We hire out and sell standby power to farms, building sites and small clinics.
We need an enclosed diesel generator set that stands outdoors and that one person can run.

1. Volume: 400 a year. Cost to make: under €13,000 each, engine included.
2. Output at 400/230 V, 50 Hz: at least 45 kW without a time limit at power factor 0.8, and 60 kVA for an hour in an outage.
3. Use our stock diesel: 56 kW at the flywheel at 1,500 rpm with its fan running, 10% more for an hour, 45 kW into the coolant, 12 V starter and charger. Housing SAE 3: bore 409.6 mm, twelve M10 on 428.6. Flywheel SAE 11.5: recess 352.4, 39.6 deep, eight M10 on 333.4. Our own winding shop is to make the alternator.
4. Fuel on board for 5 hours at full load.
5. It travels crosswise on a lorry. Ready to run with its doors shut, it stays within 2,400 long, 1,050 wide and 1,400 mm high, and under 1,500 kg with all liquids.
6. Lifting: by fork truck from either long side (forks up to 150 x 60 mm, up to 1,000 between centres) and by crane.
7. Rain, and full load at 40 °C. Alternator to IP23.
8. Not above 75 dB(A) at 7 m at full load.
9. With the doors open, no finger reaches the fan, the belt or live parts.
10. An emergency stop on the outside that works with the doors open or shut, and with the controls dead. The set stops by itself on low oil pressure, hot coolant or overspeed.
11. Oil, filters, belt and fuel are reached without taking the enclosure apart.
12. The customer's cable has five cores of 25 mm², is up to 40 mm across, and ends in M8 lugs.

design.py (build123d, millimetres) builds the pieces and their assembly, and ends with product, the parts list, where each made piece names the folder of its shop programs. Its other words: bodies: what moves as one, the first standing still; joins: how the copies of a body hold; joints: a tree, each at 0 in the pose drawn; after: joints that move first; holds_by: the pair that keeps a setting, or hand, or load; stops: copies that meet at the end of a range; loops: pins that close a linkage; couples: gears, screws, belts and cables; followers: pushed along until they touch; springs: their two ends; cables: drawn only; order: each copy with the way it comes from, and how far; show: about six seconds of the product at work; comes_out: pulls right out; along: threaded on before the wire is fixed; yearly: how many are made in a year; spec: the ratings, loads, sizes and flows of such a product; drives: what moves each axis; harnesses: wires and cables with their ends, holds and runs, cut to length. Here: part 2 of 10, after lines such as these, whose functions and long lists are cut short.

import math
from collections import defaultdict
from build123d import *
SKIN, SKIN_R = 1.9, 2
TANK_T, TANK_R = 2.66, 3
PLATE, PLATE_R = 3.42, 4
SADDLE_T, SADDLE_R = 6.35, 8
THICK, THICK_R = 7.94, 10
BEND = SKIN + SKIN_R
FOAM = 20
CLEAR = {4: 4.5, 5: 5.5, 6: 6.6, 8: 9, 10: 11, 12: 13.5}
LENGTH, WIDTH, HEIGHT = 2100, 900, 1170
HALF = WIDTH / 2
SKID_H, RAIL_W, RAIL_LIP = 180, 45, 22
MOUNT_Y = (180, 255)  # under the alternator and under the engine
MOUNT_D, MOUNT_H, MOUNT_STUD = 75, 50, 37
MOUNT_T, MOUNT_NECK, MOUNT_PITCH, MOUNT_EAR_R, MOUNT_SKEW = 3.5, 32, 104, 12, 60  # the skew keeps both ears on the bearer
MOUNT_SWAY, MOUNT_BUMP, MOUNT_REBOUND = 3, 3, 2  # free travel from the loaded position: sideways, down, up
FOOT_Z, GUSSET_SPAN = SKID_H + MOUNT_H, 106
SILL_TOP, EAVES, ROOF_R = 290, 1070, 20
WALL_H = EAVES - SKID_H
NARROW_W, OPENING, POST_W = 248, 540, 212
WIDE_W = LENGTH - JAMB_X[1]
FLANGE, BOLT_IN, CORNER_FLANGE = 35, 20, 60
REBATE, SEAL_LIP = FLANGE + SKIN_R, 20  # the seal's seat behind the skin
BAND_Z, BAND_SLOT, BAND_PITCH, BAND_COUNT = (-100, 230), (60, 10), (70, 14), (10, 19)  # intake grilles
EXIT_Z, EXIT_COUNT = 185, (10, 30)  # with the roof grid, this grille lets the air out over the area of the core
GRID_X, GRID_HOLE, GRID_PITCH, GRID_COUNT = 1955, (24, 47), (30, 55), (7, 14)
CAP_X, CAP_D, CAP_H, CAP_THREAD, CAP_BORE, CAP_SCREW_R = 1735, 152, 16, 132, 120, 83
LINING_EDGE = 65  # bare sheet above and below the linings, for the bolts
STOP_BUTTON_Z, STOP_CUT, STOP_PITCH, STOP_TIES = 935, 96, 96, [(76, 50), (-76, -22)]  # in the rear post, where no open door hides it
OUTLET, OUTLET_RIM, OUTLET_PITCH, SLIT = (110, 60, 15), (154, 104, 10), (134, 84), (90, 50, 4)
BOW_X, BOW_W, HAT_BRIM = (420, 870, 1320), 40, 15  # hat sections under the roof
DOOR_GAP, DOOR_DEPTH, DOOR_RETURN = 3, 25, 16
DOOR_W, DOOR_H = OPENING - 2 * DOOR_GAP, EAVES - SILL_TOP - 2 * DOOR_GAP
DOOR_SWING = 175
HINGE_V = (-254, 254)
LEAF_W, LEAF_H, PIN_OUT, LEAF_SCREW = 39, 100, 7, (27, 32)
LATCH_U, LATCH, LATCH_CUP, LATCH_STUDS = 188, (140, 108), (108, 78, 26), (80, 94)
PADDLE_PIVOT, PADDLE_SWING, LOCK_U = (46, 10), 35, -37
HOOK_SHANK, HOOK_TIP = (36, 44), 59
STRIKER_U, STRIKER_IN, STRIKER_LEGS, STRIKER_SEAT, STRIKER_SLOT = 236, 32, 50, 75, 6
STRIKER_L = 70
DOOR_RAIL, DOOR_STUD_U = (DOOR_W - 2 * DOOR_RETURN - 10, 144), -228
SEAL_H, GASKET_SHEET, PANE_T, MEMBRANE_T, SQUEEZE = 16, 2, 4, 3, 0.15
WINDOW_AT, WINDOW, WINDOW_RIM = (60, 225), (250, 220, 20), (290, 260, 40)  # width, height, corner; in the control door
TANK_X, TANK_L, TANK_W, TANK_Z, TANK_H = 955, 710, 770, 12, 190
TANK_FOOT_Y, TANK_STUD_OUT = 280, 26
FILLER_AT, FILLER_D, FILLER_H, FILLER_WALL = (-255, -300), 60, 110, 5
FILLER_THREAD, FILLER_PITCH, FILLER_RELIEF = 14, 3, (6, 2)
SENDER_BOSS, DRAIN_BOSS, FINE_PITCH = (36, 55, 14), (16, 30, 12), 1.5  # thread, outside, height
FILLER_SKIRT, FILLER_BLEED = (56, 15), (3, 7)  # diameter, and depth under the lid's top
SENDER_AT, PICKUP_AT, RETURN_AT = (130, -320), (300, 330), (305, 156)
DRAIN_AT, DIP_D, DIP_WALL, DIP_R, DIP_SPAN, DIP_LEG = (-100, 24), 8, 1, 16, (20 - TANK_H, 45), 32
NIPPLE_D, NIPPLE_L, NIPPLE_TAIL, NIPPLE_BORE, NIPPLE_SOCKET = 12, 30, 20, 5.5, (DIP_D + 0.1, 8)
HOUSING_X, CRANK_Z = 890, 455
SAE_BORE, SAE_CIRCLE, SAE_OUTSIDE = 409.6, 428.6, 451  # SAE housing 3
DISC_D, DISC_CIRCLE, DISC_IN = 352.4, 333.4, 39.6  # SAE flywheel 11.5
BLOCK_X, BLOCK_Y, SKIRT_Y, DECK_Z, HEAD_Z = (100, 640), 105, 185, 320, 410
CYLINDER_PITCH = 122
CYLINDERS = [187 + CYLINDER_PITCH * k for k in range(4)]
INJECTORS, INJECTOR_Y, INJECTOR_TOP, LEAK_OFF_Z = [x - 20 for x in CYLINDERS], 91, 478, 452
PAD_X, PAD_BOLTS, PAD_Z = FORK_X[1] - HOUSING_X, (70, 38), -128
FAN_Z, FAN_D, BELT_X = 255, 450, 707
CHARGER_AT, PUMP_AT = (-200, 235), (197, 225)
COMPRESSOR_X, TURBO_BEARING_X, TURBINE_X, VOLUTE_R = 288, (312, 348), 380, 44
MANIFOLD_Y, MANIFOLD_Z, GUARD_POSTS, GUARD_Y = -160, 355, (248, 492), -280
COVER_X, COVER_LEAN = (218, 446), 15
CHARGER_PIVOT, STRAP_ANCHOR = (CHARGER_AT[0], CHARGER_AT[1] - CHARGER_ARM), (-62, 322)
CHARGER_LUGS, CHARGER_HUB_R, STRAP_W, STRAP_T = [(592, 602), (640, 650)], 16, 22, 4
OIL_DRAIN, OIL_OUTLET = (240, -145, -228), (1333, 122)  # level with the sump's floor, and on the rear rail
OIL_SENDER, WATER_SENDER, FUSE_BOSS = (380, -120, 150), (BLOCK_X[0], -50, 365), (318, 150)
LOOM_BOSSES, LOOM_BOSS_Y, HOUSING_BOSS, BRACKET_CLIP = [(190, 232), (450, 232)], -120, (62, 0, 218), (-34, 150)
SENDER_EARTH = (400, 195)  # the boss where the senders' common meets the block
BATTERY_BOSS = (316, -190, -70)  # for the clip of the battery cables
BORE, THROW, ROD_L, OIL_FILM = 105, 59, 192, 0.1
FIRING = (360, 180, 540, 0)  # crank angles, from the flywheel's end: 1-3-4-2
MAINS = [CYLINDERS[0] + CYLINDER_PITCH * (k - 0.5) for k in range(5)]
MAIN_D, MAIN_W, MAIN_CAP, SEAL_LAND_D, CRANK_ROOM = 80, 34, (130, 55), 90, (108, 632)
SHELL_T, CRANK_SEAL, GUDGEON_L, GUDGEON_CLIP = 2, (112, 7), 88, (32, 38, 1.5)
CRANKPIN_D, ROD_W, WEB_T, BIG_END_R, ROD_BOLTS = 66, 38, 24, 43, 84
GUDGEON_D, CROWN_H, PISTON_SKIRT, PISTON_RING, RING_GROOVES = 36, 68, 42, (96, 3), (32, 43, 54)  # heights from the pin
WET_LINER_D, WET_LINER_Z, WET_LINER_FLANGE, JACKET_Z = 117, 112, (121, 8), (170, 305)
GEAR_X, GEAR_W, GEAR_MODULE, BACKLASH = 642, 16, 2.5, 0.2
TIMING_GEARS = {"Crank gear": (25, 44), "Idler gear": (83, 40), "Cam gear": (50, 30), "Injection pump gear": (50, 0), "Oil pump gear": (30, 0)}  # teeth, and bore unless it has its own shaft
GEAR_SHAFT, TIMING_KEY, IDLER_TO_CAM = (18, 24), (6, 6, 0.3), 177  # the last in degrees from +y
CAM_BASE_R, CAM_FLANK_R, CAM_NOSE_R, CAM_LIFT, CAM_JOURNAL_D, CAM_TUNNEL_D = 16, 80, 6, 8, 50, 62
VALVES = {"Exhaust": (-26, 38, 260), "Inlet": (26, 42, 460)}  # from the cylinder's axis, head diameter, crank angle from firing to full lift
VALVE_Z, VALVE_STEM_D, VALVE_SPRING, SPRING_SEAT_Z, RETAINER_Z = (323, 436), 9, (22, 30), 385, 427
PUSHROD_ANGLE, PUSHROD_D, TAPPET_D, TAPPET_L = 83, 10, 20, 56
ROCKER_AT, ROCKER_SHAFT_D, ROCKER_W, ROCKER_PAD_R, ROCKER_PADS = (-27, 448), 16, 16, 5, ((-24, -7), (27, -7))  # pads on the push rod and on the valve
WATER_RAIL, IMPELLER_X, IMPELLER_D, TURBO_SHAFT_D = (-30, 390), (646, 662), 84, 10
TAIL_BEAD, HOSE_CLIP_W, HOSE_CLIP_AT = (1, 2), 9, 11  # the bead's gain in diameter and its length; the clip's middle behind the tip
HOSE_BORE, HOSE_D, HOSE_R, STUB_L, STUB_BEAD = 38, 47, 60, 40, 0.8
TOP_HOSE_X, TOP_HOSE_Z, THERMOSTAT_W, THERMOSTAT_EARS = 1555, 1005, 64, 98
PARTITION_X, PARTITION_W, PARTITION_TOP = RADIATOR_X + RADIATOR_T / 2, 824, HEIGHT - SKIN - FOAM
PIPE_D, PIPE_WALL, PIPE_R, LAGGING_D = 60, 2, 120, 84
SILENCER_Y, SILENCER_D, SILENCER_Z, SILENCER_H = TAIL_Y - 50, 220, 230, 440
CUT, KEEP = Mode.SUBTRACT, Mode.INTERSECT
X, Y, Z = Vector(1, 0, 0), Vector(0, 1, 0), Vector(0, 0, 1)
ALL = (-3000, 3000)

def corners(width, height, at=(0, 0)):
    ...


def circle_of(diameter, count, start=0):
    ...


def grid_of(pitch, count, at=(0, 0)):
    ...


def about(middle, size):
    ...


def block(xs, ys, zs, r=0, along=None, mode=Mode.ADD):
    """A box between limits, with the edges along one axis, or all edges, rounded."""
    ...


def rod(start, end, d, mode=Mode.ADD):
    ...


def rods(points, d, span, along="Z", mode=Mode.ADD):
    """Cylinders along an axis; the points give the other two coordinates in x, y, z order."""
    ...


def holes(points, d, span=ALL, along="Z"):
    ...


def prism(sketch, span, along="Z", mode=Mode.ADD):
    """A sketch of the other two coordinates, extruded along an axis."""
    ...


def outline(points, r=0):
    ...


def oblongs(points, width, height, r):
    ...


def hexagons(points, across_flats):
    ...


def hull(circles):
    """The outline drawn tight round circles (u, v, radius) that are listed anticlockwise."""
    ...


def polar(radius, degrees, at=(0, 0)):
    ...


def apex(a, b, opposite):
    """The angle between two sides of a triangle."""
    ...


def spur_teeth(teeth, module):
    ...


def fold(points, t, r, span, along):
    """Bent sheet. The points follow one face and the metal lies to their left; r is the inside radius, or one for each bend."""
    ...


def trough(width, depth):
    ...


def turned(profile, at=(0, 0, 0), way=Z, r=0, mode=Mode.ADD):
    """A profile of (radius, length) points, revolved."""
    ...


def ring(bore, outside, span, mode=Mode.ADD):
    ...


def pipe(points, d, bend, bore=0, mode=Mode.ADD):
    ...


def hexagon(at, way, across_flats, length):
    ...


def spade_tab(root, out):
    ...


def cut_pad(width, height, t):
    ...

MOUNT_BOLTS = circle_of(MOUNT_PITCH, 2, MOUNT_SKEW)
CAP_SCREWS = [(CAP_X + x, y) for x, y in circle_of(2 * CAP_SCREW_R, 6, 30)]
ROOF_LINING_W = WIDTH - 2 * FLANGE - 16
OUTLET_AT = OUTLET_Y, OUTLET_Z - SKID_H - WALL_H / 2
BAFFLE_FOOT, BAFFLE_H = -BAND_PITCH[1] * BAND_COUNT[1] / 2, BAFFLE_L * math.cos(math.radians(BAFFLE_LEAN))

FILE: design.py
def make_striker_bracket():
    """Welded inside the post's return; the striker's legs are at x = 0."""
    back = OPENING / 2 + SKIN + PLATE - STRIKER_U
    with BuildPart() as part:
        fold([(back, 8), (back, STRIKER_SEAT + PLATE), (-12, STRIKER_SEAT + PLATE)], PLATE, PLATE_R, about(0, 2 * STRIKER_LEGS), "Y")
        chamfer(part.edges().filter_by(Axis.Z).group_by(Axis.X)[0], 18)
        prism(oblongs([(-12, 0)], 8, 26, 3), ALL, mode=CUT)
        prism(oblongs([(STRIKER_SLOT / 2, v) for v in about(0, STRIKER_LEGS)], STRIKER_SLOT + CLEAR[6], CLEAR[6], CLEAR[6] / 2), ALL, mode=CUT)
    return part.part


def make_striker():
    legs = about(0, STRIKER_LEGS)
    with BuildPart() as part:
        pipe([(0, legs[0], STRIKER_L), (0, legs[0], 0), (0, legs[1], 0), (0, legs[1], STRIKER_L)], 6, 8)
    return part.part


def make_door_seal():
    """Sponge trim on the lips of one opening, with a leg over their edge."""
    w, h = OPENING, EAVES - SILL_TOP
    with BuildPart() as part:
        prism(oblongs([(0, 0)], w - 8, h - 4.4, 3), (-SEAL_H, 0))
        prism(oblongs([(0, 0)], w - 8, h - 0.4, 3), (-SEAL_H, -SKIN_R))  # out to the sill and the roof, so that the door's edges can't miss it
        prism(oblongs([(0, 0)], w - 2 * SEAL_LIP, h - 2 * SEAL_LIP, 3), (0, 5))
        prism(oblongs([(0, 0)], w - 2 * SEAL_LIP - 4, h - 2 * SEAL_LIP - 4, 3), ALL, mode=CUT)
    return part.part


LINING_H, SHORT_LINING_H = WALL_H - 2 * LINING_EDGE, 520
LINING_FROM = 45  # from the jamb, clear of the hinge nuts
END_LINING = (WIDTH - 2 * CORNER_FLANGE - 10, WALL_H - 12)


def make_narrow_lining():
    return cut_pad(NARROW_W - LINING_FROM - 25, LINING_H, FOAM)


def make_short_lining():
    """Below the stop button."""
    return cut_pad(NARROW_W - LINING_FROM - 25, SHORT_LINING_H, FOAM)


def make_wide_lining():
    return cut_pad(WIDE_W - LINING_FROM - 25, LINING_H, FOAM)


def make_post_lining():
    return cut_pad(POST_W - 16, EAVES - SILL_TOP - 2 * LINING_EDGE, FOAM)


SEAL_SQUEEZE = 1.5  # of the foam between the partition and the canopy


def make_partition_strip():
    """Fills the gap to the wall from the skid to the eaves, with a notch for the wall's lining; x = 0 lies on the partition's flange."""
    width = HALF - SKIN - PARTITION_W / 2
    with BuildPart() as part:
        block((0, width), about(0, WALL_H - 2 * SKIN), (0, FOAM))
        block((width - FOAM + SEAL_SQUEEZE, width), about(0, LINING_H), ALL, mode=CUT)
    return part.part


def make_eaves_seal():
    """Fills the roof's edge beside the partition; the origin lies in the corner above the bolting flange."""
    h, gap, beside_lining = HEIGHT - EAVES - 2 * SKIN, HALF - SKIN - PARTITION_W / 2 + SEAL_SQUEEZE, HALF - SKIN - ROOF_LINING_W / 2
    with BuildPart() as part:
        prism(outline([(0, 0), (gap, 0), (gap, h - FOAM - BEND), (beside_lining, h - FOAM), (beside_lining, h), (0, h)]), (0, FOAM))
        for end, radius in ((-1, ROOF_R), (0, SKIN_R)):
            fillet(part.edges().filter_by(Axis.Z).group_by(Axis.X)[0].sort_by(Axis.Y)[end], radius)
    return part.part


def make_discharge_lining():
    """Cut away behind the grille, and behind the silencer, which would scorch it."""
    with BuildPart() as part:
        add(cut_pad(*END_LINING, FOAM))
        prism(oblongs([(-SILENCER_Y, SILENCER_Z + SILENCER_H / 2 - SKID_H - WALL_H / 2)], SILENCER_D, SILENCER_H + 40, 10), ALL, mode=CUT)
        prism(oblongs([(0, EXIT_Z)], *(pitch * count + 10 for pitch, count in zip(BAND_PITCH, EXIT_COUNT)), 10), ALL, mode=CUT)
    return part.part


def make_intake_lining():
    with BuildPart() as part:
        add(cut_pad(*END_LINING, FOAM))
        prism(oblongs([(0, z + BAFFLE_FOOT + BAFFLE_H / 2) for z in BAND_Z], BAND_PITCH[0] * BAND_COUNT[0] + 10, round(BAFFLE_H) + 10, 5), ALL, mode=CUT)
        block((OUTLET_AT[0] - OUTLET_RIM[0] / 2, ALL[1]), (ALL[0], OUTLET_AT[1] + OUTLET_RIM[1] / 2), ALL, mode=CUT)
    return part.part


BOW_ROOM = BOW_W + 2 * HAT_BRIM + 4


def make_roof_pad():
    return cut_pad(BOW_X[1] - BOW_X[0] - BOW_ROOM, ROOF_LINING_W, FOAM)


def make_roof_lining():
    with BuildPart() as part:
        block((BOW_X[-1] + BOW_ROOM / 2, GRID_X - 110), about(0, ROOF_LINING_W), (0, FOAM))
        holes([(CAP_X, 0)], CAP_BORE)
        holes(CAP_SCREWS, FOAM)
    return part.part


DOOR_PAD = DOOR_RAIL[1] / 2 + HAT_BRIM + 1, DOOR_H / 2 - DOOR_RETURN - 1  # from the rail to the door's edge
DOOR_PAD_V = sum(DOOR_PAD) / 2


def make_door_lining():
    """Its notch clears the hinge's nuts above or below the rail."""
    w = DOOR_W - 2 * DOOR_RETURN - 2
    with BuildPart() as part:
        add(cut_pad(w, DOOR_PAD[1] - DOOR_PAD[0], FOAM))
        prism(oblongs([(-w / 2, 0)], 44, LEAF_H + 2 * (HINGE_V[1] - DOOR_PAD_V), 8), ALL, mode=CUT)
    return part.part


def make_control_door_lining():
    """Beside the window."""
    with BuildPart() as part:
        add(make_door_lining())
        block((WINDOW_AT[0] - WINDOW[0] / 2 - 22, ALL[1]), ALL, ALL, mode=CUT)
    return part.part


# ======== Canopy fittings, bought

def hinge_leaf(side, knuckles, reliefs):
    """The leaves thicken outward, so that their faces meet at the door's full swing."""
    edge = PIN_OUT + LEAF_W * math.tan(math.radians(90 - DOOR_SWING / 2))
    prism(outline([(0, 0), (side * LEAF_W, 0), (side * LEAF_W, -edge), (0, -PIN_OUT)]), about(0, LEAF_H), "Y")
    block(about(0, 2 * LEAF_W), about(0, LEAF_H), (-20, 20), 7, Axis.Z, KEEP)
    for span in reliefs:
        holes([(0, -PIN_OUT)], 2 * PIN_OUT + 0.6, span, "Y")
    for span in knuckles:
        rods([(0, -PIN_OUT)], 2 * PIN_OUT - 0.4, span, "Y")
    for v in about(0, 2 * LEAF_SCREW[1]):
        turned([(0, 1), (3.3, 1), (3.3, 3.42 - PIN_OUT), (6.72, -PIN_OUT), (6.72, -12), (0, -12)], (side * LEAF_SCREW[0], v, 0), mode=CUT)


def make_hinge_frame_leaf():
    with BuildPart() as part:
        hinge_leaf(-1, [(-LEAF_H / 2, -20), (20, LEAF_H / 2)], [(-20, 20)])
        rods([(0, -PIN_OUT)], 6, (-20, 20), "Y")
    return part.part


def make_hinge_door_leaf():
    with BuildPart() as part:
        hinge_leaf(1, [(-19.9, 19.9)], [(-LEAF_H / 2, -19.9), (19.9, LEAF_H / 2)])
        holes([(0, -PIN_OUT)], 6.1, along="Y")
    return part.part


def make_latch_pan():
    w, h, deep = LATCH_CUP
    u, d = PADDLE_PIVOT
    swing = math.radians(PADDLE_SWING)
    with BuildPart() as part:
        prism(oblongs([(0, 0)], *LATCH, 12), (-3, 0))
        fillet(part.edges().group_by(Axis.Z)[0], 2)
        prism(oblongs([(0, 0)], w, h, 8), (0, deep))
        prism(oblongs([(0, 0)], w - 3, h - 3, 6.5), (-3, deep - 2), mode=CUT)
        block((1 - w / 2, LOCK_U + 16), about(0, 36), (4, deep), 4, Axis.Z)  # the raised land round the lock
        holes([(LOCK_U, 0)], 16, (0, deep - 2))
        block((u - (u - HOOK_SHANK[0] + (deep - d) * math.sin(swing)) / math.cos(swing), HOOK_SHANK[1]), about(0, 11), (deep - 3, deep), mode=CUT)  # its ends stop the hook
        rods([(u, d)], 4, about(0, h - 2), "Y")
        for y in about(0, h - 5):
            rods([(u, d)], 7, about(y, 3), "Y")
        rods(corners(*LATCH_STUDS), 5, (0, 10))
    return part.part


def make_latch_paddle():
    (u, d), (back, front), catch = PADDLE_PIVOT, HOOK_SHANK, STRIKER_IN + 3
    ramp = [(u + 3, catch), (HOOK_TIP, catch + 0.4), (HOOK_TIP, catch + 1.5)]  # a cam about the pivot, which draws the door onto the seal
    with BuildPart() as part:
        prism(oblongs([(13.5, 0)], 61, 68, 5), (-2, 1))
        prism(outline([(back, 0), (front, 0), (u + 3, d - 2), (u - 3, d + 2)]), about(0, 60), "Y")
        rods([(u, d)], 8, about(0, LATCH_CUP[1] - 8.4), "Y")
        prism(outline([(u - 4, d), (u + 4, d), (front, d + 10), (front, catch), *ramp, (front, catch + 22), (back, catch + 22), (back, d + 8)]), about(0, 10), "Y")
        holes([(u, d)], 4.1, along="Y")
    return part.part


def make_latch_lock():
    with BuildPart() as part:
        turned([(0, -1), (8, -1), (9.5, 1), (9.5, 4), (8, 4), (8, LATCH_CUP[2] - 2), (0, LATCH_CUP[2] - 2)])
        block(about(0, 2), about(0, 8), (-1, 6), mode=CUT)
    return part.part


def make_roof_cap_collar():
    screws = circle_of(2 * CAP_SCREW_R, 6, 30)
    with BuildPart() as part:
        ring(CAP_BORE, CAP_D, (0, 2))
        ring(CAP_BORE, CAP_THREAD, (2, CAP_H - 5))
        rods(screws, 16, (0, 2))
        holes(screws, CLEAR[5])
    return part.part


def make_roof_cap():
    with BuildPart() as part:
        turned([(0, CAP_H - 5), (CAP_THREAD / 2, CAP_H - 5), (CAP_THREAD / 2, 3), (CAP_D / 2, 3), (CAP_D / 2, CAP_H), (0, CAP_H)])
        fillet(part.edges().group_by(Axis.Z)[-1], 4)
        prism(oblongs([(-48, 0), (48, 0)], 26, 44, 12), (CAP_H - 3.5, CAP_H), mode=CUT)  # finger grips
    return part.part


FLAP_PIN, FLAP_ARM_Z = (-52, 0), (-13, 6)  # the pin lies above the flap's centre of gravity, so that it falls shut from upright


def make_rain_cap_clamp():
    with BuildPart() as part:
        rods([(0, 0)], PIPE_D + 4, (-30, -8))
        block(about(0, 12), (FLAP_PIN[0] - 7, -20), (-30, -14))
        block(about(0, 12), about(FLAP_PIN[0], 14), (-30, FLAP_ARM_Z[1]))
        block(about(0, 6.4), (ALL[0], FLAP_PIN[0] - FLAP_ARM_Z[0]), ALL, mode=CUT)
        rods([FLAP_PIN], 4, about(0, 12), "X")
        holes([(0, 0)], PIPE_D)
    return part.part


def make_rain_cap_flap():
    with BuildPart() as part:
        rods([(0, 0)], PIPE_D + 24, (0, 2))
        prism(outline([(0, 2), (-10, FLAP_ARM_Z[1]), (-125, FLAP_ARM_Z[1]), (-125, FLAP_ARM_Z[0]), (-46, FLAP_ARM_Z[0]), (-46, 2)]), about(0, 6), "X")
        holes([FLAP_PIN], 4.2, along="X")
    return part.part


STOP_WELL = 44


def make_stop_button_recess():
    with BuildPart() as part:
        prism(oblongs([(0, 0)], STOP_PITCH + 22, STOP_PITCH + 22, 11), (0, 3))
        turned([(0, 0), (STOP_CUT / 2, 0), (40, -STOP_WELL - 2), (0, -STOP_WELL - 2)])
        turned([(0, 3), (STOP_CUT / 2 - 2, 3), (38, -STOP_WELL), (0, -STOP_WELL)], mode=CUT)
        holes([(0, 0)], 22.5)  # 22 mm hole
        holes(corners(STOP_PITCH, STOP_PITCH), CLEAR[5])
    return part.part


# ======== Fuel tank, about the middle of its underside

TANK_INNER_L = TANK_L - 2 * TANK_T


def make_tank_shell():
    with BuildPart() as part:
        fold(trough(TANK_W, TANK_H - TANK_T), TANK_T, TANK_R, about(0, TANK_INNER_L), "X")
        holes([DRAIN_AT], 18, (0, TANK_W), "Y")
    return part.part


def make_tank_end():
    with BuildPart() as part:
        block(about(0, TANK_W), (0, TANK_H - TANK_T), (0, TANK_T))
        fillet(part.edges().filter_by(Axis.Z).group_by(Axis.Y)[0], TANK_T + TANK_R)
    return part.part


def make_tank_baffle():
    with BuildPart() as part:
        block(about(0, TANK_W - 2 * TANK_T), (TANK_T, TANK_H - TANK_T), (0, TANK_T))
        chamfer(part.edges().filter_by(Axis.Z), 35)
        holes(grid_of((170, 0), (4, 1), (0, TANK_H / 2)), 90)
    return part.part


def make_tank_top():
    with BuildPart() as part:
        block(about(0, TANK_L), about(0, TANK_W), (0, TANK_T))
        holes([FILLER_AT], FILLER_SKIRT[0] + 0.4)
        holes([SENDER_AT], 38)
        holes([PICKUP_AT, RETURN_AT], DIP_D + 0.2)
    return part.part


def make_tank_foot():
    """Welded to the tank's end; it sits on a fork tube."""
    with BuildPart() as part:
        fold([(0, 60), (0, 0), (42, 0)], PLATE, PLATE_R, about(0, 80), "Y")
        holes([(TANK_STUD_OUT, 0)], CLEAR[10])
    return part.part


def make_filler_neck():
    """Its skirt ends the filling at 93 litres; the air above that breathes through the bleed hole as the fuel swells."""
    skirt, dip = FILLER_SKIRT[0] / 2, -FILLER_SKIRT[1]
    r, root, end = FILLER_D / 2, FILLER_D / 2 - FILLER_RELIEF[1], FILLER_H - FILLER_THREAD
    with BuildPart() as part:
        turned([(r - FILLER_WALL, dip), (skirt, dip), (skirt, 0), (r, 0), (r, end - FILLER_RELIEF[0]), (root, end - FILLER_RELIEF[0]), (root, end), (r, end),
                (r, FILLER_H - FILLER_RELIEF[1]), (root, FILLER_H), (r - FILLER_WALL, FILLER_H)])
        holes([(0, -FILLER_BLEED[1])], FILLER_BLEED[0], (0, r), "X")
    return part.part


def tank_boss(thread_d, outside, height):
    with BuildPart() as part:
        ring(thread_d, outside, (0, height))
        chamfer(part.edges().group_by(Axis.Z)[-1].sort_by(SortBy.RADIUS)[-1], 1)
    return part.part


def make_filler_cap():
    with BuildPart() as part:
        rods([(0, 0)], 76, (-12, 12))
        fillet(part.edges().group_by(Axis.Z)[-1], 4)
        holes(circle_of(82, 10), 12)
        holes([(0, 0)], FILLER_D, (-12, 0))
        holes([(0, 0)], 2)  # vent
    return part.part


def make_sender_boss():
    return tank_boss(*SENDER_BOSS)


LEVEL_HEAD, LEVEL_TABS = 20, 10


def make_level_sender():
    with BuildPart() as part:
        prism(hexagons([(0, 0)], 46), (0, 14))
        rods([(0, 0)], 36, (-12, 0))
        rods([(0, 0)], 12, (-185, 0))
        rods([(0, 0)], 26, (0, LEVEL_HEAD))
        for y in about(0, LEVEL_TABS):
            spade_tab((0, y, LEVEL_HEAD), Z)
        rods([(0, 0)], 30, (-150, -120))
    return part.part


def make_drain_boss():
    return tank_boss(*DRAIN_BOSS)


def make_drain_plug():
    with BuildPart() as part:
        rods([(0, 0)], 21, (0, 3))
        rods([(0, 0)], 16, (-12, 0))
        prism(hexagons([(0, 0)], 8), (-4.5, 3), mode=CUT)
    return part.part


def make_dip_tube():
    """Pickup and return: both end under the fuel."""
    with BuildPart() as part:
        pipe([(0, 0, DIP_SPAN[0]), (0, 0, DIP_SPAN[1]), (DIP_LEG, 0, DIP_SPAN[1])], DIP_D, DIP_R, DIP_D - 2 * DIP_WALL)
    return part.part


def make_hose_nipple():
    """A beaded tail for the hose at z = 0, and a socket for the dip tube."""
    socket, floor = NIPPLE_SOCKET[0] / 2, NIPPLE_L - NIPPLE_SOCKET[1]
    with BuildPart() as part:
        ring(NIPPLE_BORE, DIP_D, (0, NIPPLE_TAIL))
        ring(NIPPLE_BORE, DIP_D + TAIL_BEAD[0], (0, TAIL_BEAD[1]))
        ring(NIPPLE_BORE, NIPPLE_D, (NIPPLE_TAIL, NIPPLE_L))
        turned([(0, floor - 0.6 * socket), (socket, floor), (socket, NIPPLE_L), (0, NIPPLE_L)], mode=CUT)
    return part.part


# ======== Mounts: captive, bought, and drawn as they stand under load

MOUNT_BORE_R, MOUNT_RIM_Z = MOUNT_D / 2 - MOUNT_T, MOUNT_H - MOUNT_T - MOUNT_BUMP
MOUNT_DISC_Z = MOUNT_RIM_Z - 2 * MOUNT_T - MOUNT_REBOUND


def make_mount_housing():
    """Its wall and its turned-in rim stop the core every way."""
    mouth, under = MOUNT_NECK / 2 + MOUNT_SWAY, MOUNT_RIM_Z - MOUNT_T
    with BuildPart() as part:
        for ear in MOUNT_BOLTS:
            prism(hull([(0, 0, MOUNT_D / 2 + 1), (*ear, MOUNT_EAR_R)]), (0, MOUNT_T))
        turned([(MOUNT_BORE_R, MOUNT_T), (MOUNT_D / 2, MOUNT_T), (MOUNT_D / 2, MOUNT_RIM_Z), (mouth, MOUNT_RIM_Z), (mouth, under), (MOUNT_BORE_R, under)])
        fillet(part.edges().group_by(Axis.Z)[-1].sort_by(SortBy.RADIUS)[-1], MOUNT_T)
        holes(MOUNT_BOLTS, CLEAR[8])
    return part.part


def make_mount_core():
    disc, neck, low, high = MOUNT_BORE_R - MOUNT_SWAY, MOUNT_NECK / 2, MOUNT_DISC_Z + MOUNT_T, MOUNT_H - MOUNT_T
    with BuildPart() as part:
        turned([(0, MOUNT_DISC_Z), (disc, MOUNT_DISC_Z), (disc, low), (neck, low), (neck, high), (MOUNT_BORE_R, high), (MOUNT_BORE_R, MOUNT_H), (0, MOUNT_H)])
        rods([(0, 0)], 12, (MOUNT_H, MOUNT_H + MOUNT_STUD))
    return part.part


def make_mount_rubber():
    with BuildPart() as part:
        rods([(0, 0)], 2 * (MOUNT_BORE_R - MOUNT_SWAY - 1), (MOUNT_T, MOUNT_DISC_Z))
    return part.part


def make_engine_foot():
    reach = MOUNT_Y[1] - SKIRT_Y
    with BuildPart() as part:
        fold([(0, 134), (0, 0), (reach + 40, 0)], THICK, THICK_R, about(0, 120), "X")
        holes([(0, reach)], CLEAR[12] + 1)
        holes(corners(*PAD_BOLTS, (0, CRANK_Z + PAD_Z - FOOT_Z)), CLEAR[12], along="Y")
    return part.part


def make_foot_gusset():
    with BuildPart() as part:
        prism(outline([(12, 0), (96, 0), (96, 10), (10, 120), (0, 120), (0, 12)]), about(0, SADDLE_T))
    return part.part


# ======== Engine, bought complete: four cylinders, 105 x 118, turbocharged. The insides of its fuel and oil pumps, filters, starter and charger are left undrawn.

SAE_BOLTS, DISC_BOLTS = circle_of(SAE_CIRCLE, 12, 15), circle_of(DISC_CIRCLE, 8, 22.5)
SHOULDER = (SKIRT_Y - 160 * math.tan(math.radians(COVER_LEAN)), 60)  # the top of the sloping crankcase wall


FILTER_PAD_Y, CASE_WALL_Z, TURBO_OIL_Z = 113, -20, 296
TURBO_FEED_X, TURBO_DRAIN_X = 370, sum(TURBO_BEARING_X) / 2

# The idler meshes with the gears of the crankshaft, the camshaft and the injection pump
GEAR_R = {name: GEAR_MODULE * teeth / 2 for name, (teeth, _) in TIMING_GEARS.items()}
TO_IDLER, FROM_IDLER, TO_PUMP = GEAR_R["Crank gear"] + GEAR_R["Idler gear"], GEAR_R["Idler gear"] + GEAR_R["Cam gear"], math.hypot(*PUMP_AT)
IDLER_AT = polar(TO_IDLER, math.degrees(math.atan2(*PUMP_AT[::-1])) + apex(TO_IDLER, TO_PUMP, FROM_IDLER))
CAM_AT, OIL_PUMP_AT = polar(FROM_IDLER, IDLER_TO_CAM, IDLER_AT), (0, -GEAR_R["Crank gear"] - GEAR_R["Oil pump gear"])
GEAR_AT = dict(zip(TIMING_GEARS, ((0, 0), IDLER_AT, CAM_AT, PUMP_AT, OIL_PUMP_AT)))
GEAR_DRIVERS = {"Idler gear": "Crank gear", "Oil pump gear": "Crank gear", "Cam gear": "Idler gear", "Injection pump gear": "Idler gear"}
CRANKPINS = [(x, THROW * round(math.cos(math.radians(firing)))) for x, firing in zip(CYLINDERS, FIRING)]
CAMS = [(kind, x + aside, math.remainder((firing + peak) / 2, 360)) for x, firing in zip(CYLINDERS, FIRING) for kind, (aside, _, peak) in VALVES.items()]  # and the angle from the push rod to the nose
CAM_NOSE_OUT, CAM_FLANK_OUT = CAM_BASE_R + CAM_LIFT - CAM_NOSE_R, CAM_FLANK_R - CAM_BASE_R  # the centres of the arcs, from the axis
FLANK_FOOT, FLANK_TOP = 180 - apex(CAM_FLANK_OUT, CAM_NOSE_OUT, CAM_FLANK_R - CAM_NOSE_R), apex(CAM_NOSE_OUT, CAM_FLANK_R - CAM_NOSE_R, CAM_FLANK_OUT)  # degrees from the nose
PUSH_WAY = Vector(polar(1, PUSHROD_ANGLE))
PUSHROD_TOP = (Vector(ROCKER_AT) + ROCKER_PADS[0] - CAM_AT).dot(PUSH_WAY) - ROCKER_PAD_R - CAM_BASE_R  # above the tappet's face


def gear_ratio(name):
    return -GEAR_R[GEAR_DRIVERS[name]] / GEAR_R[name]


def gear_angle(name):
    """How a gear stands, so that its teeth lie in the gaps of its driver."""
    if name not in GEAR_DRIVERS:
        return 0
    line = Vector(GEAR_AT[name]) - GEAR_AT[GEAR_DRIVERS[name]]
    heading = math.degrees(math.atan2(line.Y, line.X))
    return heading + 180 + 180 / TIMING_GEARS[name][0] + (gear_angle(GEAR_DRIVERS[name]) - heading) * gear_ratio(name)


def timing_keyway(name):
    return oblongs([(TIMING_GEARS[name][1] / 2, 0)], *TIMING_KEY)


def cam_lift(angle):
    if abs(angle) < FLANK_TOP:
        return polar(CAM_NOSE_OUT, angle)[0] + CAM_NOSE_R - CAM_BASE_R
    return CAM_FLANK_OUT - polar(CAM_FLANK_OUT, max(FLANK_FOOT - abs(angle), 0))[0]


def rocker_move(lift):
    """How far a tappet's lift tilts the rocker arm, and how far this opens the valve."""
    screw, pad = map(Vector, ROCKER_PADS)
    tilt = math.degrees(math.asin((screw.dot(PUSH_WAY) + lift) / screw.length) - math.asin(screw.dot(PUSH_WAY) / screw.length))
    return tilt, pad.Y - pad.rotate(Axis.Z, -tilt).Y


# One kind of spring, with a name for each length to which it is squeezed
VALVE_DROPS = sorted({round(rocker_move(cam_lift(angle))[1], 2) for _, _, angle in CAMS})
SPRING_DROPS = dict(zip(("Valve spring", "Valve spring at overlap", "Valve spring half open"), VALVE_DROPS))


def pushrod_holes(d, span):
    """The span is measured from the camshaft's axis."""
    add([Solid.make_cylinder(d / 2, span[1] - span[0], Plane(origin=(x, *polar(span[0], PUSHROD_ANGLE, CAM_AT)), z_dir=(0, PUSH_WAY.X, PUSH_WAY.Y))) for _, x, _ in CAMS], mode=CUT)

def core_engine_block():
    """Crank bays, water jacket, and the bores of liners, bearings and tappets."""
    bay = [(150, -130), (150, -30), (128, 52), (95, 84), (95, 150)]
    for x in CYLINDERS:
        prism(outline(bay + [(-y, z) for y, z in bay[::-1]], 8), about(x, CYLINDER_PITCH - MAIN_W), "X", CUT)
    block(CRANK_ROOM, about(0, MAIN_CAP[0]), (-130, 0), mode=CUT)
    block((BLOCK_X[0] + 14, BLOCK_X[1] - 14), (-54, 88), JACKET_Z, 30, Axis.Z, CUT)
    holes([(30, FAN_Z + 10)], 30, (BLOCK_X[1] - 30, BLOCK_X[1]), "X")  # from the water pump
    holes([(x, WATER_RAIL[0]) for x in MAINS], 12, (JACKET_Z[1], DECK_Z))
    holes([(x, 0) for x in CYLINDERS], WET_LINER_D, (ROD_L - THROW - PISTON_SKIRT - 5, DECK_Z))
    holes([(x, 0) for x in CYLINDERS], WET_LINER_FLANGE[0], (DECK_Z - WET_LINER_FLANGE[1], DECK_Z))
    holes([(0, 0)], MAIN_D + 2 * SHELL_T, along="X")
    holes([(0, 0)], SEAL_LAND_D + 4, (BLOCK_X[0], CRANK_ROOM[0]), "X")
    holes([(0, 0)], CRANK_SEAL[0], (BLOCK_X[0], BLOCK_X[0] + CRANK_SEAL[1]), "X")
    holes([CAM_AT], CAM_JOURNAL_D, (CRANK_ROOM[0], BLOCK_X[1]), "X")
    holes([OIL_PUMP_AT], GEAR_SHAFT[0], (CRANK_ROOM[1], BLOCK_X[1]), "X")
    pushrod_holes(38, (0, 32))
    pushrod_holes(TAPPET_D, (32, 90))
    pushrod_holes(PUSHROD_D + 4, (90, PUSHROD_TOP))


def make_engine_block():
    side = [(SKIRT_Y, -120), (SKIRT_Y, -100), SHOULDER, (BLOCK_Y, 95), (BLOCK_Y, DECK_Z)]
    with BuildPart() as part:
        prism(outline(side + [(-y, z) for y, z in side[::-1]], 6), BLOCK_X, "X")
        for z in (165, 234):  # ribs on both sides
            block((224, BLOCK_X[1] - 10), about(0, 2 * BLOCK_Y + 10), about(z, 12), 3, Axis.X)
        for x in (294, 386, 478, 570):
            block(about(x, 12), (0, BLOCK_Y + 6), (90, 305), 3, Axis.Z)
        for x in (228, 282, 418, 540):
            block(about(x, 10), (-BLOCK_Y - 7, 0), (90, 275), 4, Axis.Z)
        block((BLOCK_X[0] + 20, 228), (0, FILTER_PAD_Y), (88, DECK_Z), 4, Axis.Z)  # the fuel filter's pad
        block((224, BLOCK_X[1]), (0, FILTER_PAD_Y - 1), (299, DECK_Z), 3, Axis.X)
        rods([(x + 73, 311) for x in CYLINDERS[:3]], 17, (0, FILTER_PAD_Y + 1), "Y")
        rods([(BLOCK_Y, 268)], 22, (228, BLOCK_X[1] - 10), "X")  # oil gallery
        rods([CAM_AT], CAM_TUNNEL_D, BLOCK_X, "X")
        oil_filter_pad((OIL_PAD_Y, 0))
        prism(hull([(*CHARGER_PIVOT, 13), (*CAM_AT, 24)]), (CHARGER_LUGS[0][1], CHARGER_LUGS[1][0]), "X")  # the charger's pivot bracket
        holes([CHARGER_PIVOT], 10.2, (CHARGER_LUGS[0][1], CHARGER_LUGS[1][0]), "X")
        block(about(PAD_X, 110), about(0, 2 * SKIRT_Y), (-165, -92))
        block(ALL, about(0, 316), (-170, -120), mode=CUT)
        for span in ((SKIRT_Y - 22, SKIRT_Y), (-SKIRT_Y, 22 - SKIRT_Y)):
            holes(corners(*PAD_BOLTS, (PAD_X, PAD_Z)), 12, span, "Y")
        for x in (125, 248, 370, 615):  # webs at the main bearings
            prism(outline([(-SKIRT_Y + 1, -112), (-SKIRT_Y + 1, -60), (-SHOULDER[0] - 4, 40), (-130, 40)], 4), about(x, 14), "X")
        plugs = [(x, TURBO_OIL_Z) for x in (170, 255, 470, 590)]  # of the water jacket's cores
        rods(plugs, 40, (-BLOCK_Y - 5, 0), "Y")
        holes(plugs, 30, (-BLOCK_Y - 5, 2 - BLOCK_Y), "Y")
        rods(LOOM_BOSSES + [FUSE_BOSS, SENDER_EARTH, OIL_SENDER[::2]], 22, (LOOM_BOSS_Y, -BLOCK_Y), "Y")
        holes(LOOM_BOSSES + [FUSE_BOSS, SENDER_EARTH], 6, (LOOM_BOSS_Y, -BLOCK_Y), "Y")
        rod(BATTERY_BOSS, Vector(BATTERY_BOSS) + Y * 20, 22)
        rod(BATTERY_BOSS, Vector(BATTERY_BOSS) + Y * 14, 6, CUT)
        holes([OIL_SENDER[::2]], 10, (LOOM_BOSS_Y, -BLOCK_Y), "Y")
        stub, gear_face = TIMING_GEARS["Idler gear"][1] - OIL_FILM, GEAR_X + GEAR_W + OIL_FILM
        rods([IDLER_AT], stub, (BLOCK_X[1], gear_face), "X")
        for span in ((BLOCK_X[1], GEAR_X - OIL_FILM), (gear_face, gear_face + 1.5)):
            rods([IDLER_AT], stub + 12, span, "X")
        core_engine_block()
    return part.part


def make_cylinder_liner():
    with BuildPart() as part:
        ring(BORE, WET_LINER_D, (WET_LINER_Z, DECK_Z))
        ring(BORE, WET_LINER_FLANGE[0], (DECK_Z - WET_LINER_FLANGE[1], DECK_Z))
    return part.part


def make_main_bearing_cap():
    with BuildPart() as part:
        block(about(0, MAIN_W), about(0, MAIN_CAP[0]), (-MAIN_CAP[1], 0))
        prism(hexagons(grid_of((0, 104), (1, 2)), 19), (-MAIN_CAP[1] - 10, -MAIN_CAP[1]))
        holes([(0, 0)], MAIN_D + 2 * SHELL_T, along="X")
    return part.part


def make_bearing_shell(bore, width, oil_hole=0, groove=0):
    with BuildPart() as part:
        rods([(0, 0)], bore + 2 * SHELL_T, about(0, width - 4), "X")
        holes([(0, 0)], bore, along="X")
        if groove:
            holes([(0, 0)], bore + SHELL_T, about(0, groove), "X")
        if oil_hole:
            holes([(0, 0)], oil_hole)
        block(ALL, ALL, (-bore, 0), mode=CUT)
    return part.part


def make_crank_seal():
    lip, outside, width = SEAL_LAND_D / 2, CRANK_SEAL[0] / 2, CRANK_SEAL[1]
    with BuildPart() as part:
        turned([(lip + 2, 0), (outside, 0), (outside, width), (outside - 2, width), (outside - 2, 2), (lip + 4, 2), (lip + 2, width - 1), (lip, width - 2)])
    return part.part


def big_end_half(side):
    width = about(0, ROD_W - 2 * OIL_FILM)
    rods([(0, 0)], 2 * BIG_END_R, width, "X")
    block(width, about(0, ROD_BOLTS + 20), about(0, 52), 5, Axis.Z)
    block(ALL, ALL, (0, -side * ROD_L), mode=CUT)


def make_connecting_rod():
    with BuildPart() as part:
        big_end_half(1)
        prism(outline([(-19, 20), (19, 20), (14, ROD_L), (-14, ROD_L)]), about(0, 24), "X")
        for span in ((-12, -3), (3, 12)):
            prism(hull([(0, 62, 11), (0, ROD_L - 42, 9)]), span, "X", CUT)
        rods([(0, ROD_L)], GUDGEON_D + 16, about(0, ROD_W - 2), "X")
        holes([(0, 0)], CRANKPIN_D + 2 * SHELL_T, along="X")
        holes([(0, ROD_L)], GUDGEON_D + OIL_FILM, along="X")
    return part.part


def make_big_end_cap():
    bolts = grid_of((0, ROD_BOLTS), (1, 2))
    with BuildPart() as part:
        big_end_half(-1)
        prism(hexagons(bolts, 14), (-34, -26))
        holes([(0, 0)], CRANKPIN_D + 2 * SHELL_T, along="X")
    return part.part


def make_piston():
    r = BORE / 2 - OIL_FILM
    with BuildPart() as part:
        turned([(0, CROWN_H - 14), (34, CROWN_H - 14), (r - 6, 20), (r - 6, -PISTON_SKIRT), (r, -PISTON_SKIRT), (r, CROWN_H), (34, CROWN_H), (28, CROWN_H - 4), (0, CROWN_H - 4)])
        for side in (-1, 1):
            rods([(0, 0)], GUDGEON_D + 16, (side * ROD_W / 2, side * (r - 2)), "X")
            holes([(0, 0)], GUDGEON_CLIP[1], (side * GUDGEON_L / 2, side * (GUDGEON_L / 2 + GUDGEON_CLIP[2])), "X")
        ring(2 * r, 2 * BORE, (-PISTON_SKIRT, CROWN_H), CUT)
        for z in RING_GROOVES:
            ring(PISTON_RING[0], BORE, (z, z + PISTON_RING[1]), CUT)
        holes([(0, 0)], GUDGEON_D, along="X")
    return part.part


def make_piston_ring():
    with BuildPart() as part:
        ring(PISTON_RING[0], BORE - OIL_FILM, (0, PISTON_RING[1]))
        block((0, BORE), about(0, 0.5), ALL, mode=CUT)
    return part.part


def make_gudgeon_pin():
    with BuildPart() as part:
        rods([(0, 0)], GUDGEON_D, about(0, GUDGEON_L), "X")
        holes([(0, 0)], 20, along="X")
    return part.part


def make_gudgeon_circlip():
    with BuildPart() as part:
        ring(*GUDGEON_CLIP[:2], (0, GUDGEON_CLIP[2]))
        block((0, GUDGEON_D), about(0, 6), ALL, mode=CUT)
    return part.part


def make_timing_gear(name):
    teeth, bore = TIMING_GEARS[name]
    r = GEAR_R[name]
    with BuildPart() as part:
        prism(spur_teeth(teeth, GEAR_MODULE), (0, GEAR_W))
        if teeth >= 50:
            holes(circle_of(round(1.15 * r), 6), round(0.36 * r))
        if bore:
            holes([(0, 0)], bore)
        else:
            rods([(0, 0)], GEAR_SHAFT[0] - OIL_FILM, (-GEAR_SHAFT[1], 0))
        if name in ("Crank gear", "Cam gear"):
            prism(timing_keyway(name), (0, GEAR_W), mode=CUT)
    return part.part


def make_timing_key():
    with BuildPart() as part:
        prism(oblongs([(0, 0)], *TIMING_KEY), (0, GEAR_W))
    return part.part


def make_camshaft():
    flank = [polar(CAM_FLANK_R, angle, polar(-CAM_FLANK_OUT, FLANK_FOOT)) for angle in (FLANK_FOOT, (FLANK_FOOT + FLANK_TOP) / 2, FLANK_TOP)]
    other_flank = [(u, -v) for u, v in flank]
    with BuildSketch() as cam:
        with BuildLine():
            ThreePointArc(*flank)
            ThreePointArc(flank[-1], (CAM_BASE_R + CAM_LIFT, 0), other_flank[-1])
            ThreePointArc(*other_flank[::-1])
            ThreePointArc(other_flank[0], (-CAM_BASE_R, 0), flank[0])
        make_face()
    with BuildPart() as part:
        rods([(0, 0)], TIMING_GEARS["Cam gear"][1], (MAINS[0], GEAR_X + GEAR_W), "X")
        for x in MAINS[::2]:
            rods([(0, 0)], CAM_JOURNAL_D - OIL_FILM, about(x, MAIN_W), "X")
        for _, x, angle in CAMS:
            prism(Rot(0, 0, PUSHROD_ANGLE + angle) * cam.sketch, about(x, 12), "X")
        prism(Rot(0, 0, gear_angle("Cam gear")) * timing_keyway("Cam gear"), (GEAR_X, GEAR_X + GEAR_W), "X", CUT)
    return part.part


def make_tappet():
    with BuildPart() as part:
        rods([(0, 0)], 34, (0, 4))
        rods([(0, 0)], TAPPET_D - OIL_FILM, (0, TAPPET_L))
        holes([(0, 0)], PUSHROD_D, (TAPPET_L - 10, TAPPET_L))
    return part.part


def make_push_rod():
    with BuildPart() as part:
        rods([(0, 0)], PUSHROD_D, (TAPPET_L - 10, PUSHROD_TOP))
        rods([(0, 0)], PUSHROD_D + 3, (PUSHROD_TOP - 8, PUSHROD_TOP))
    return part.part


def make_rocker_shaft():
    """With its four pedestals and the spacers between the arms."""
    ends = [CYLINDERS[0] - 40, *(end for _, x, _ in CAMS for end in about(x, ROCKER_W + 2 * OIL_FILM)), CYLINDERS[-1] + 40]
    with BuildPart() as part:
        rods([ROCKER_AT], ROCKER_SHAFT_D - OIL_FILM, (ends[0], ends[-1]), "X")
        for spacer in zip(ends[::2], ends[1::2]):
            rods([ROCKER_AT], ROCKER_SHAFT_D + 6, spacer, "X")
        for x in CYLINDERS:
            block(about(x, 20), about(ROCKER_AT[0], 26), (HEAD_Z, ROCKER_AT[1] + 13), 4, Axis.Z)
        prism(hexagons([(x, ROCKER_AT[0]) for x in CYLINDERS], 13), (ROCKER_AT[1] + 13, ROCKER_AT[1] + 20))
    return part.part


def make_rocker_arm():
    """A ball-ended screw over the push rod sets the valve's clearance."""
    (screw_y, screw_z), pad = ROCKER_PADS
    with BuildPart() as part:
        rods([(0, 0)], ROCKER_SHAFT_D + 8, about(0, ROCKER_W), "X")
        for end in ((screw_y, 4, 6), (pad[0] - 2, 2, 6)):
            prism(hull([(0, 1, 10), end]), about(0, 12), "X")
        prism(hull([(pad[0] - 2, 2, 5.5), (*pad, ROCKER_PAD_R)]), about(0, 11), "X")
        rods([(0, screw_y)], 7, (screw_z, 15))
        hexagon((0, screw_y, 9), Z, 11, 4)
        with Locations((0, screw_y, screw_z)):
            Sphere(ROCKER_PAD_R)
        holes([(0, 0)], ROCKER_SHAFT_D, along="X")
    return part.part


def make_valve(kind):
    head, stem, (face, tip) = VALVES[kind][1] / 2, (VALVE_STEM_D - OIL_FILM) / 2, VALVE_Z
    with BuildPart() as part:
        turned([(0, face), (head, face), (head, face + 2), (head - 3, face + 5), (stem + 4, face + 8), (stem, face + 16), (stem, tip), (0, tip)])
    return part.part


def make_valve_spring(name):
    return hose(*VALVE_SPRING, RETAINER_Z - SPRING_SEAT_Z - SPRING_DROPS[name])


def make_spring_retainer():
    with BuildPart() as part:
        ring(VALVE_STEM_D - OIL_FILM, VALVE_SPRING[1], (RETAINER_Z, RETAINER_Z + 3))
        ring(VALVE_STEM_D - OIL_FILM, VALVE_SPRING[0] - 1, (RETAINER_Z - 6, RETAINER_Z))
    return part.part


def make_oil_pump():
    """Under the front main bearing, with its suction pipe and strainer."""
    back, strainer = CRANK_ROOM[1] - 36, (MAINS[2], 0, -222)
    with BuildPart() as part:
        block((back, CRANK_ROOM[1]), about(0, 70), (-116, -MAIN_CAP[1]), 12, Axis.X)
        pipe([(back, 0, -106), (back - 10, 0, -130), (back - 40, 0, -160), (*strainer[:2], -160), strainer], 16, 20)
        turned([(0, 0), (45, 0), (45, 10), (12, 22), (0, 22)], strainer)
        holes([OIL_PUMP_AT], GEAR_SHAFT[0], (GEAR_X - GEAR_SHAFT[1] - OIL_FILM, CRANK_ROOM[1]), "X")
    return part.part


def make_crankcase_cover():
    bolts = grid_of((72, 112), (3, 2)) + [(-97, 0), (97, 0)]
    with BuildPart() as part:
        prism(oblongs([(0, 0)], 174, 92, 14), (0, 8))
        fillet(part.edges().group_by(Axis.Z)[-1], 4)
        prism(oblongs([(0, 0)], 216, 136, 26), (0, 3))
        prism(oblongs([(0, 0)], 216, 136, 26) - oblongs([(0, 0)], 210, 130, 23), (0, 6))
        rods(bolts, 14, (3, 4.5))
        prism(hexagons(bolts, 11), (4.5, 10))
    return part.part


def make_dipstick():
    """With its tube, which slants upward out of the cover."""
    out = Z.rotate(Axis.X, 22).rotate(Axis.Y, -18)
    with BuildPart() as part:
        rod(out * -12, out * 28, 15)
        rods([(0, 0)], 26, (0, 3))
        block(ALL, ALL, (-30, 0), mode=CUT)
        rod(out * 28, out * 31, 22)
        rod(out * 31, out * 42, 5)
        add(Solid.make_torus(14, 3, Plane(origin=out * 55, z_dir=out.cross(Y))))
    return part.part


def make_oil_sump():
    plug = (OIL_DRAIN[0], -OIL_DRAIN[1], -207)
    with BuildPart() as part:
        block((BLOCK_X[0] + 12, BLOCK_X[1] - 20), about(0, 280), (-235, -90), 25)
        block(ALL, ALL, (-120, 0), mode=CUT)
        block(BLOCK_X, about(0, 314), (-126, -120), 12, Axis.Z)
        prism(hexagons(grid_of((61, 298), (9, 2), (sum(BLOCK_X) / 2, 0)), 13), (-132, -126))
        for x in (170, 310, 370, 430):  # swages
            block(about(x, 16), about(0, 286), (-205, -145), 2.5)
        block((BLOCK_X[0] + 14, BLOCK_X[1] - 22), about(0, 276), (-233, -90), 23, mode=CUT)
        rods([OIL_DRAIN[::2]], 26, (OIL_DRAIN[1], OIL_DRAIN[1] + 30), "Y")
        holes([OIL_DRAIN[::2]], 11, (OIL_DRAIN[1], OIL_DRAIN[1] + 30), "Y")
        holes([OIL_DRAIN[::2]], 18, (OIL_DRAIN[1], OIL_DRAIN[1] + 16), "Y")
        rod(Vector(plug) - Y * 20, Vector(plug) + Y * 3, 32)
        hexagon(plug, Y, 21, 14)
    return part.part


INLET_PORT, NOZZLE_D, NOZZLE_Z = (34, 15, 398.5), 17, 358  # the port's width, height and level


def core_cylinder_head():
    """Ports, valve seats and guides, swirl chambers, and the water rail to the thermostat."""
    face, (wide, high, level) = VALVE_Z[0], INLET_PORT
    with BuildPart() as ports:
        rods([(0, 0)], BORE, (DECK_Z, DECK_Z + 2))
        for aside, d, _ in VALVES.values():
            turned([(0, DECK_Z), (d / 2 + 1, DECK_Z), (d / 2 + 1, face + 1), (d / 2 - 3, face + 5), (d / 2 - 3, 366), (8, 374), (VALVE_STEM_D / 2, 374), (VALVE_STEM_D / 2, SPRING_SEAT_Z),
                    (VALVE_SPRING[1] / 2 + 1, SPRING_SEAT_Z), (VALVE_SPRING[1] / 2 + 1, HEAD_Z), (0, HEAD_Z)], (aside, 0, 0))
        pipe([(VALVES["Exhaust"][0], 0, 350), (0, -35, MANIFOLD_Z), (0, -BLOCK_Y - 1, MANIFOLD_Z)], 30, 30)
        prism(outline([(0, 336), (30, 340), (BLOCK_Y, level - high / 2), (BLOCK_Y, level + high / 2), (20, 366), (0, 364)]), about(VALVES["Inlet"][0], wide), "X")
        nozzle = Vector(INJECTORS[0] - CYLINDERS[0], INJECTOR_Y, NOZZLE_Z)
        chamber = nozzle - (0, 10, 10)
        rod(nozzle, (nozzle.X, nozzle.Y, HEAD_Z), NOZZLE_D)
        rod(chamber, (nozzle.X, 34, DECK_Z), 9)
        with Locations(chamber):
            Sphere(16)
    add([Pos(x, 0) * ports.part for x in CYLINDERS], mode=CUT)
    pushrod_holes(PUSHROD_D + 4, (90, PUSHROD_TOP))
    pipe([(MAINS[0] - 10, *WATER_RAIL), (MAINS[-1] + 12, *WATER_RAIL), (TOP_HOSE_X - HOUSING_X, 0, WATER_RAIL[1])], 22, 12, mode=CUT)
    holes([(x, WATER_RAIL[0]) for x in MAINS], 12, (DECK_Z, WATER_RAIL[1]))
    holes([(MAINS[0] - 2, WATER_SENDER[2])], 9, (WATER_SENDER[1], WATER_RAIL[0]), "Y")


def make_cylinder_head():
    x = TOP_HOSE_X - HOUSING_X
    with BuildPart() as part:
        block(BLOCK_X, about(0, 2 * BLOCK_Y), (DECK_Z + 2, HEAD_Z), 10, Axis.Z)
        block((BLOCK_X[0] + 1, BLOCK_X[1] - 1), about(0, 2 * BLOCK_Y - 2), (DECK_Z, HEAD_Z), 9, Axis.Z)  # gasket
        block((122, 160), (0, 118), (DECK_Z + 2, 362))  # pad for the rating plate
        prism(hexagons(grid_of((CYLINDER_PITCH, 186), (5, 2), (sum(BLOCK_X) / 2, 0)), 18), (HEAD_Z, HEAD_Z + 11))
        block((BLOCK_X[1] - 10, x + 28), about(0, THERMOSTAT_W), (345, HEAD_Z), 10, Axis.Z)  # thermostat housing
        prism(hull([(x, -40, 9), (x + 6, 0, 21), (x, 40, 9), (x - 3, 0, 21)]), (HEAD_Z - 8, HEAD_Z + 8))
        prism(hexagons([(x, -39), (x, 39)], 13), (HEAD_Z + 8, HEAD_Z + 14))
        turned([(0, 0), (23, 0), (23, 12), (HOSE_BORE / 2, 18), (HOSE_BORE / 2, 55), (0, 55)], (x, 0, HEAD_Z))
        holes([(x, 0)], HOSE_BORE - 6, (370, HEAD_Z + 55))
        rod(WATER_SENDER, Vector(WATER_SENDER) + X * 30, 16, CUT)
        core_cylinder_head()
    return part.part


def make_thermostat():
    """Shut, as it is when cold: the wax capsule hangs under its valve."""
    with BuildPart() as part:
        turned([(0, -26), (5, -26), (6, -10), (9, -8), (9, -3), (12, -3), (12, 0), (HOSE_BORE / 2 - 3, 0), (HOSE_BORE / 2 - 3, 1.5), (2, 1.5), (2, 9), (0, 9)])
        fold([(12, 1), (6, 10), (-6, 10), (-12, 1)], 1.2, 1, about(0, 8), "Y")
    return part.part


def make_engine_lifting_eye():
    bolts = [(-14, 0), (14, 0)]
    with BuildPart() as part:
        prism(hull([(*bolts[0], 12), (*bolts[1], 12), (0, 95, 25)]), (0, 8))
        holes([(0, 95)], 30)
        prism(hexagons(bolts, 16), (8, 15))
    return part.part


COVER_TOP, OIL_FILLER_X, BREATHER_X = HEAD_Z + 70, 492, 370


def make_rocker_cover():
    xs, studs = (BLOCK_X[0] + 15, BLOCK_X[1] - 20), [(x, 0) for x in CYLINDERS]
    with BuildPart() as part:
        block(xs, about(0, 140), (HEAD_Z - 30, COVER_TOP), 22)
        block(ALL, ALL, (0, HEAD_Z), mode=CUT)
        block((xs[0] - 5, xs[1] + 5), about(0, 150), (HEAD_Z, HEAD_Z + 8), 27, Axis.Z)
        prism(oblongs([(sum(xs) / 2, y) for y in (-42, -32, 32, 42)], 440, 4, 2), (COVER_TOP, COVER_TOP + 3))
        rods(studs, 28, (COVER_TOP, COVER_TOP + 4))
        prism(hexagons(studs, 17), (COVER_TOP, COVER_TOP + 14))
        rods([(OIL_FILLER_X, 0)], 44, (COVER_TOP, COVER_TOP + 12))
        turned([(0, -5), (13, -5), (13, 14), (25, 14), (25, 36), (0, 40)], (BREATHER_X, 0, COVER_TOP))
        block((xs[0] + 4, xs[1] - 4), about(0, 132), (HEAD_Z - 30, COVER_TOP - 4), 18, mode=CUT)
        holes([(OIL_FILLER_X, 0)], 36)
        rods(studs, 10, (HEAD_Z, COVER_TOP))
    return part.part


def make_oil_filler_cap():
    with BuildPart() as part:
        rods([(0, 0)], 56, (0, 16))
        fillet(part.edges().group_by(Axis.Z)[-1], 3)
        holes(circle_of(64, 8), 14, (4, 16))
    return part.part


def make_rating_plate():
    with BuildPart() as part:
        block((70, 162), (118, 119), (305, 365), 4, Axis.Y)
        rods(corners(82, 50, (116, 335)), 5, (119, 120), "Y")
    return part.part
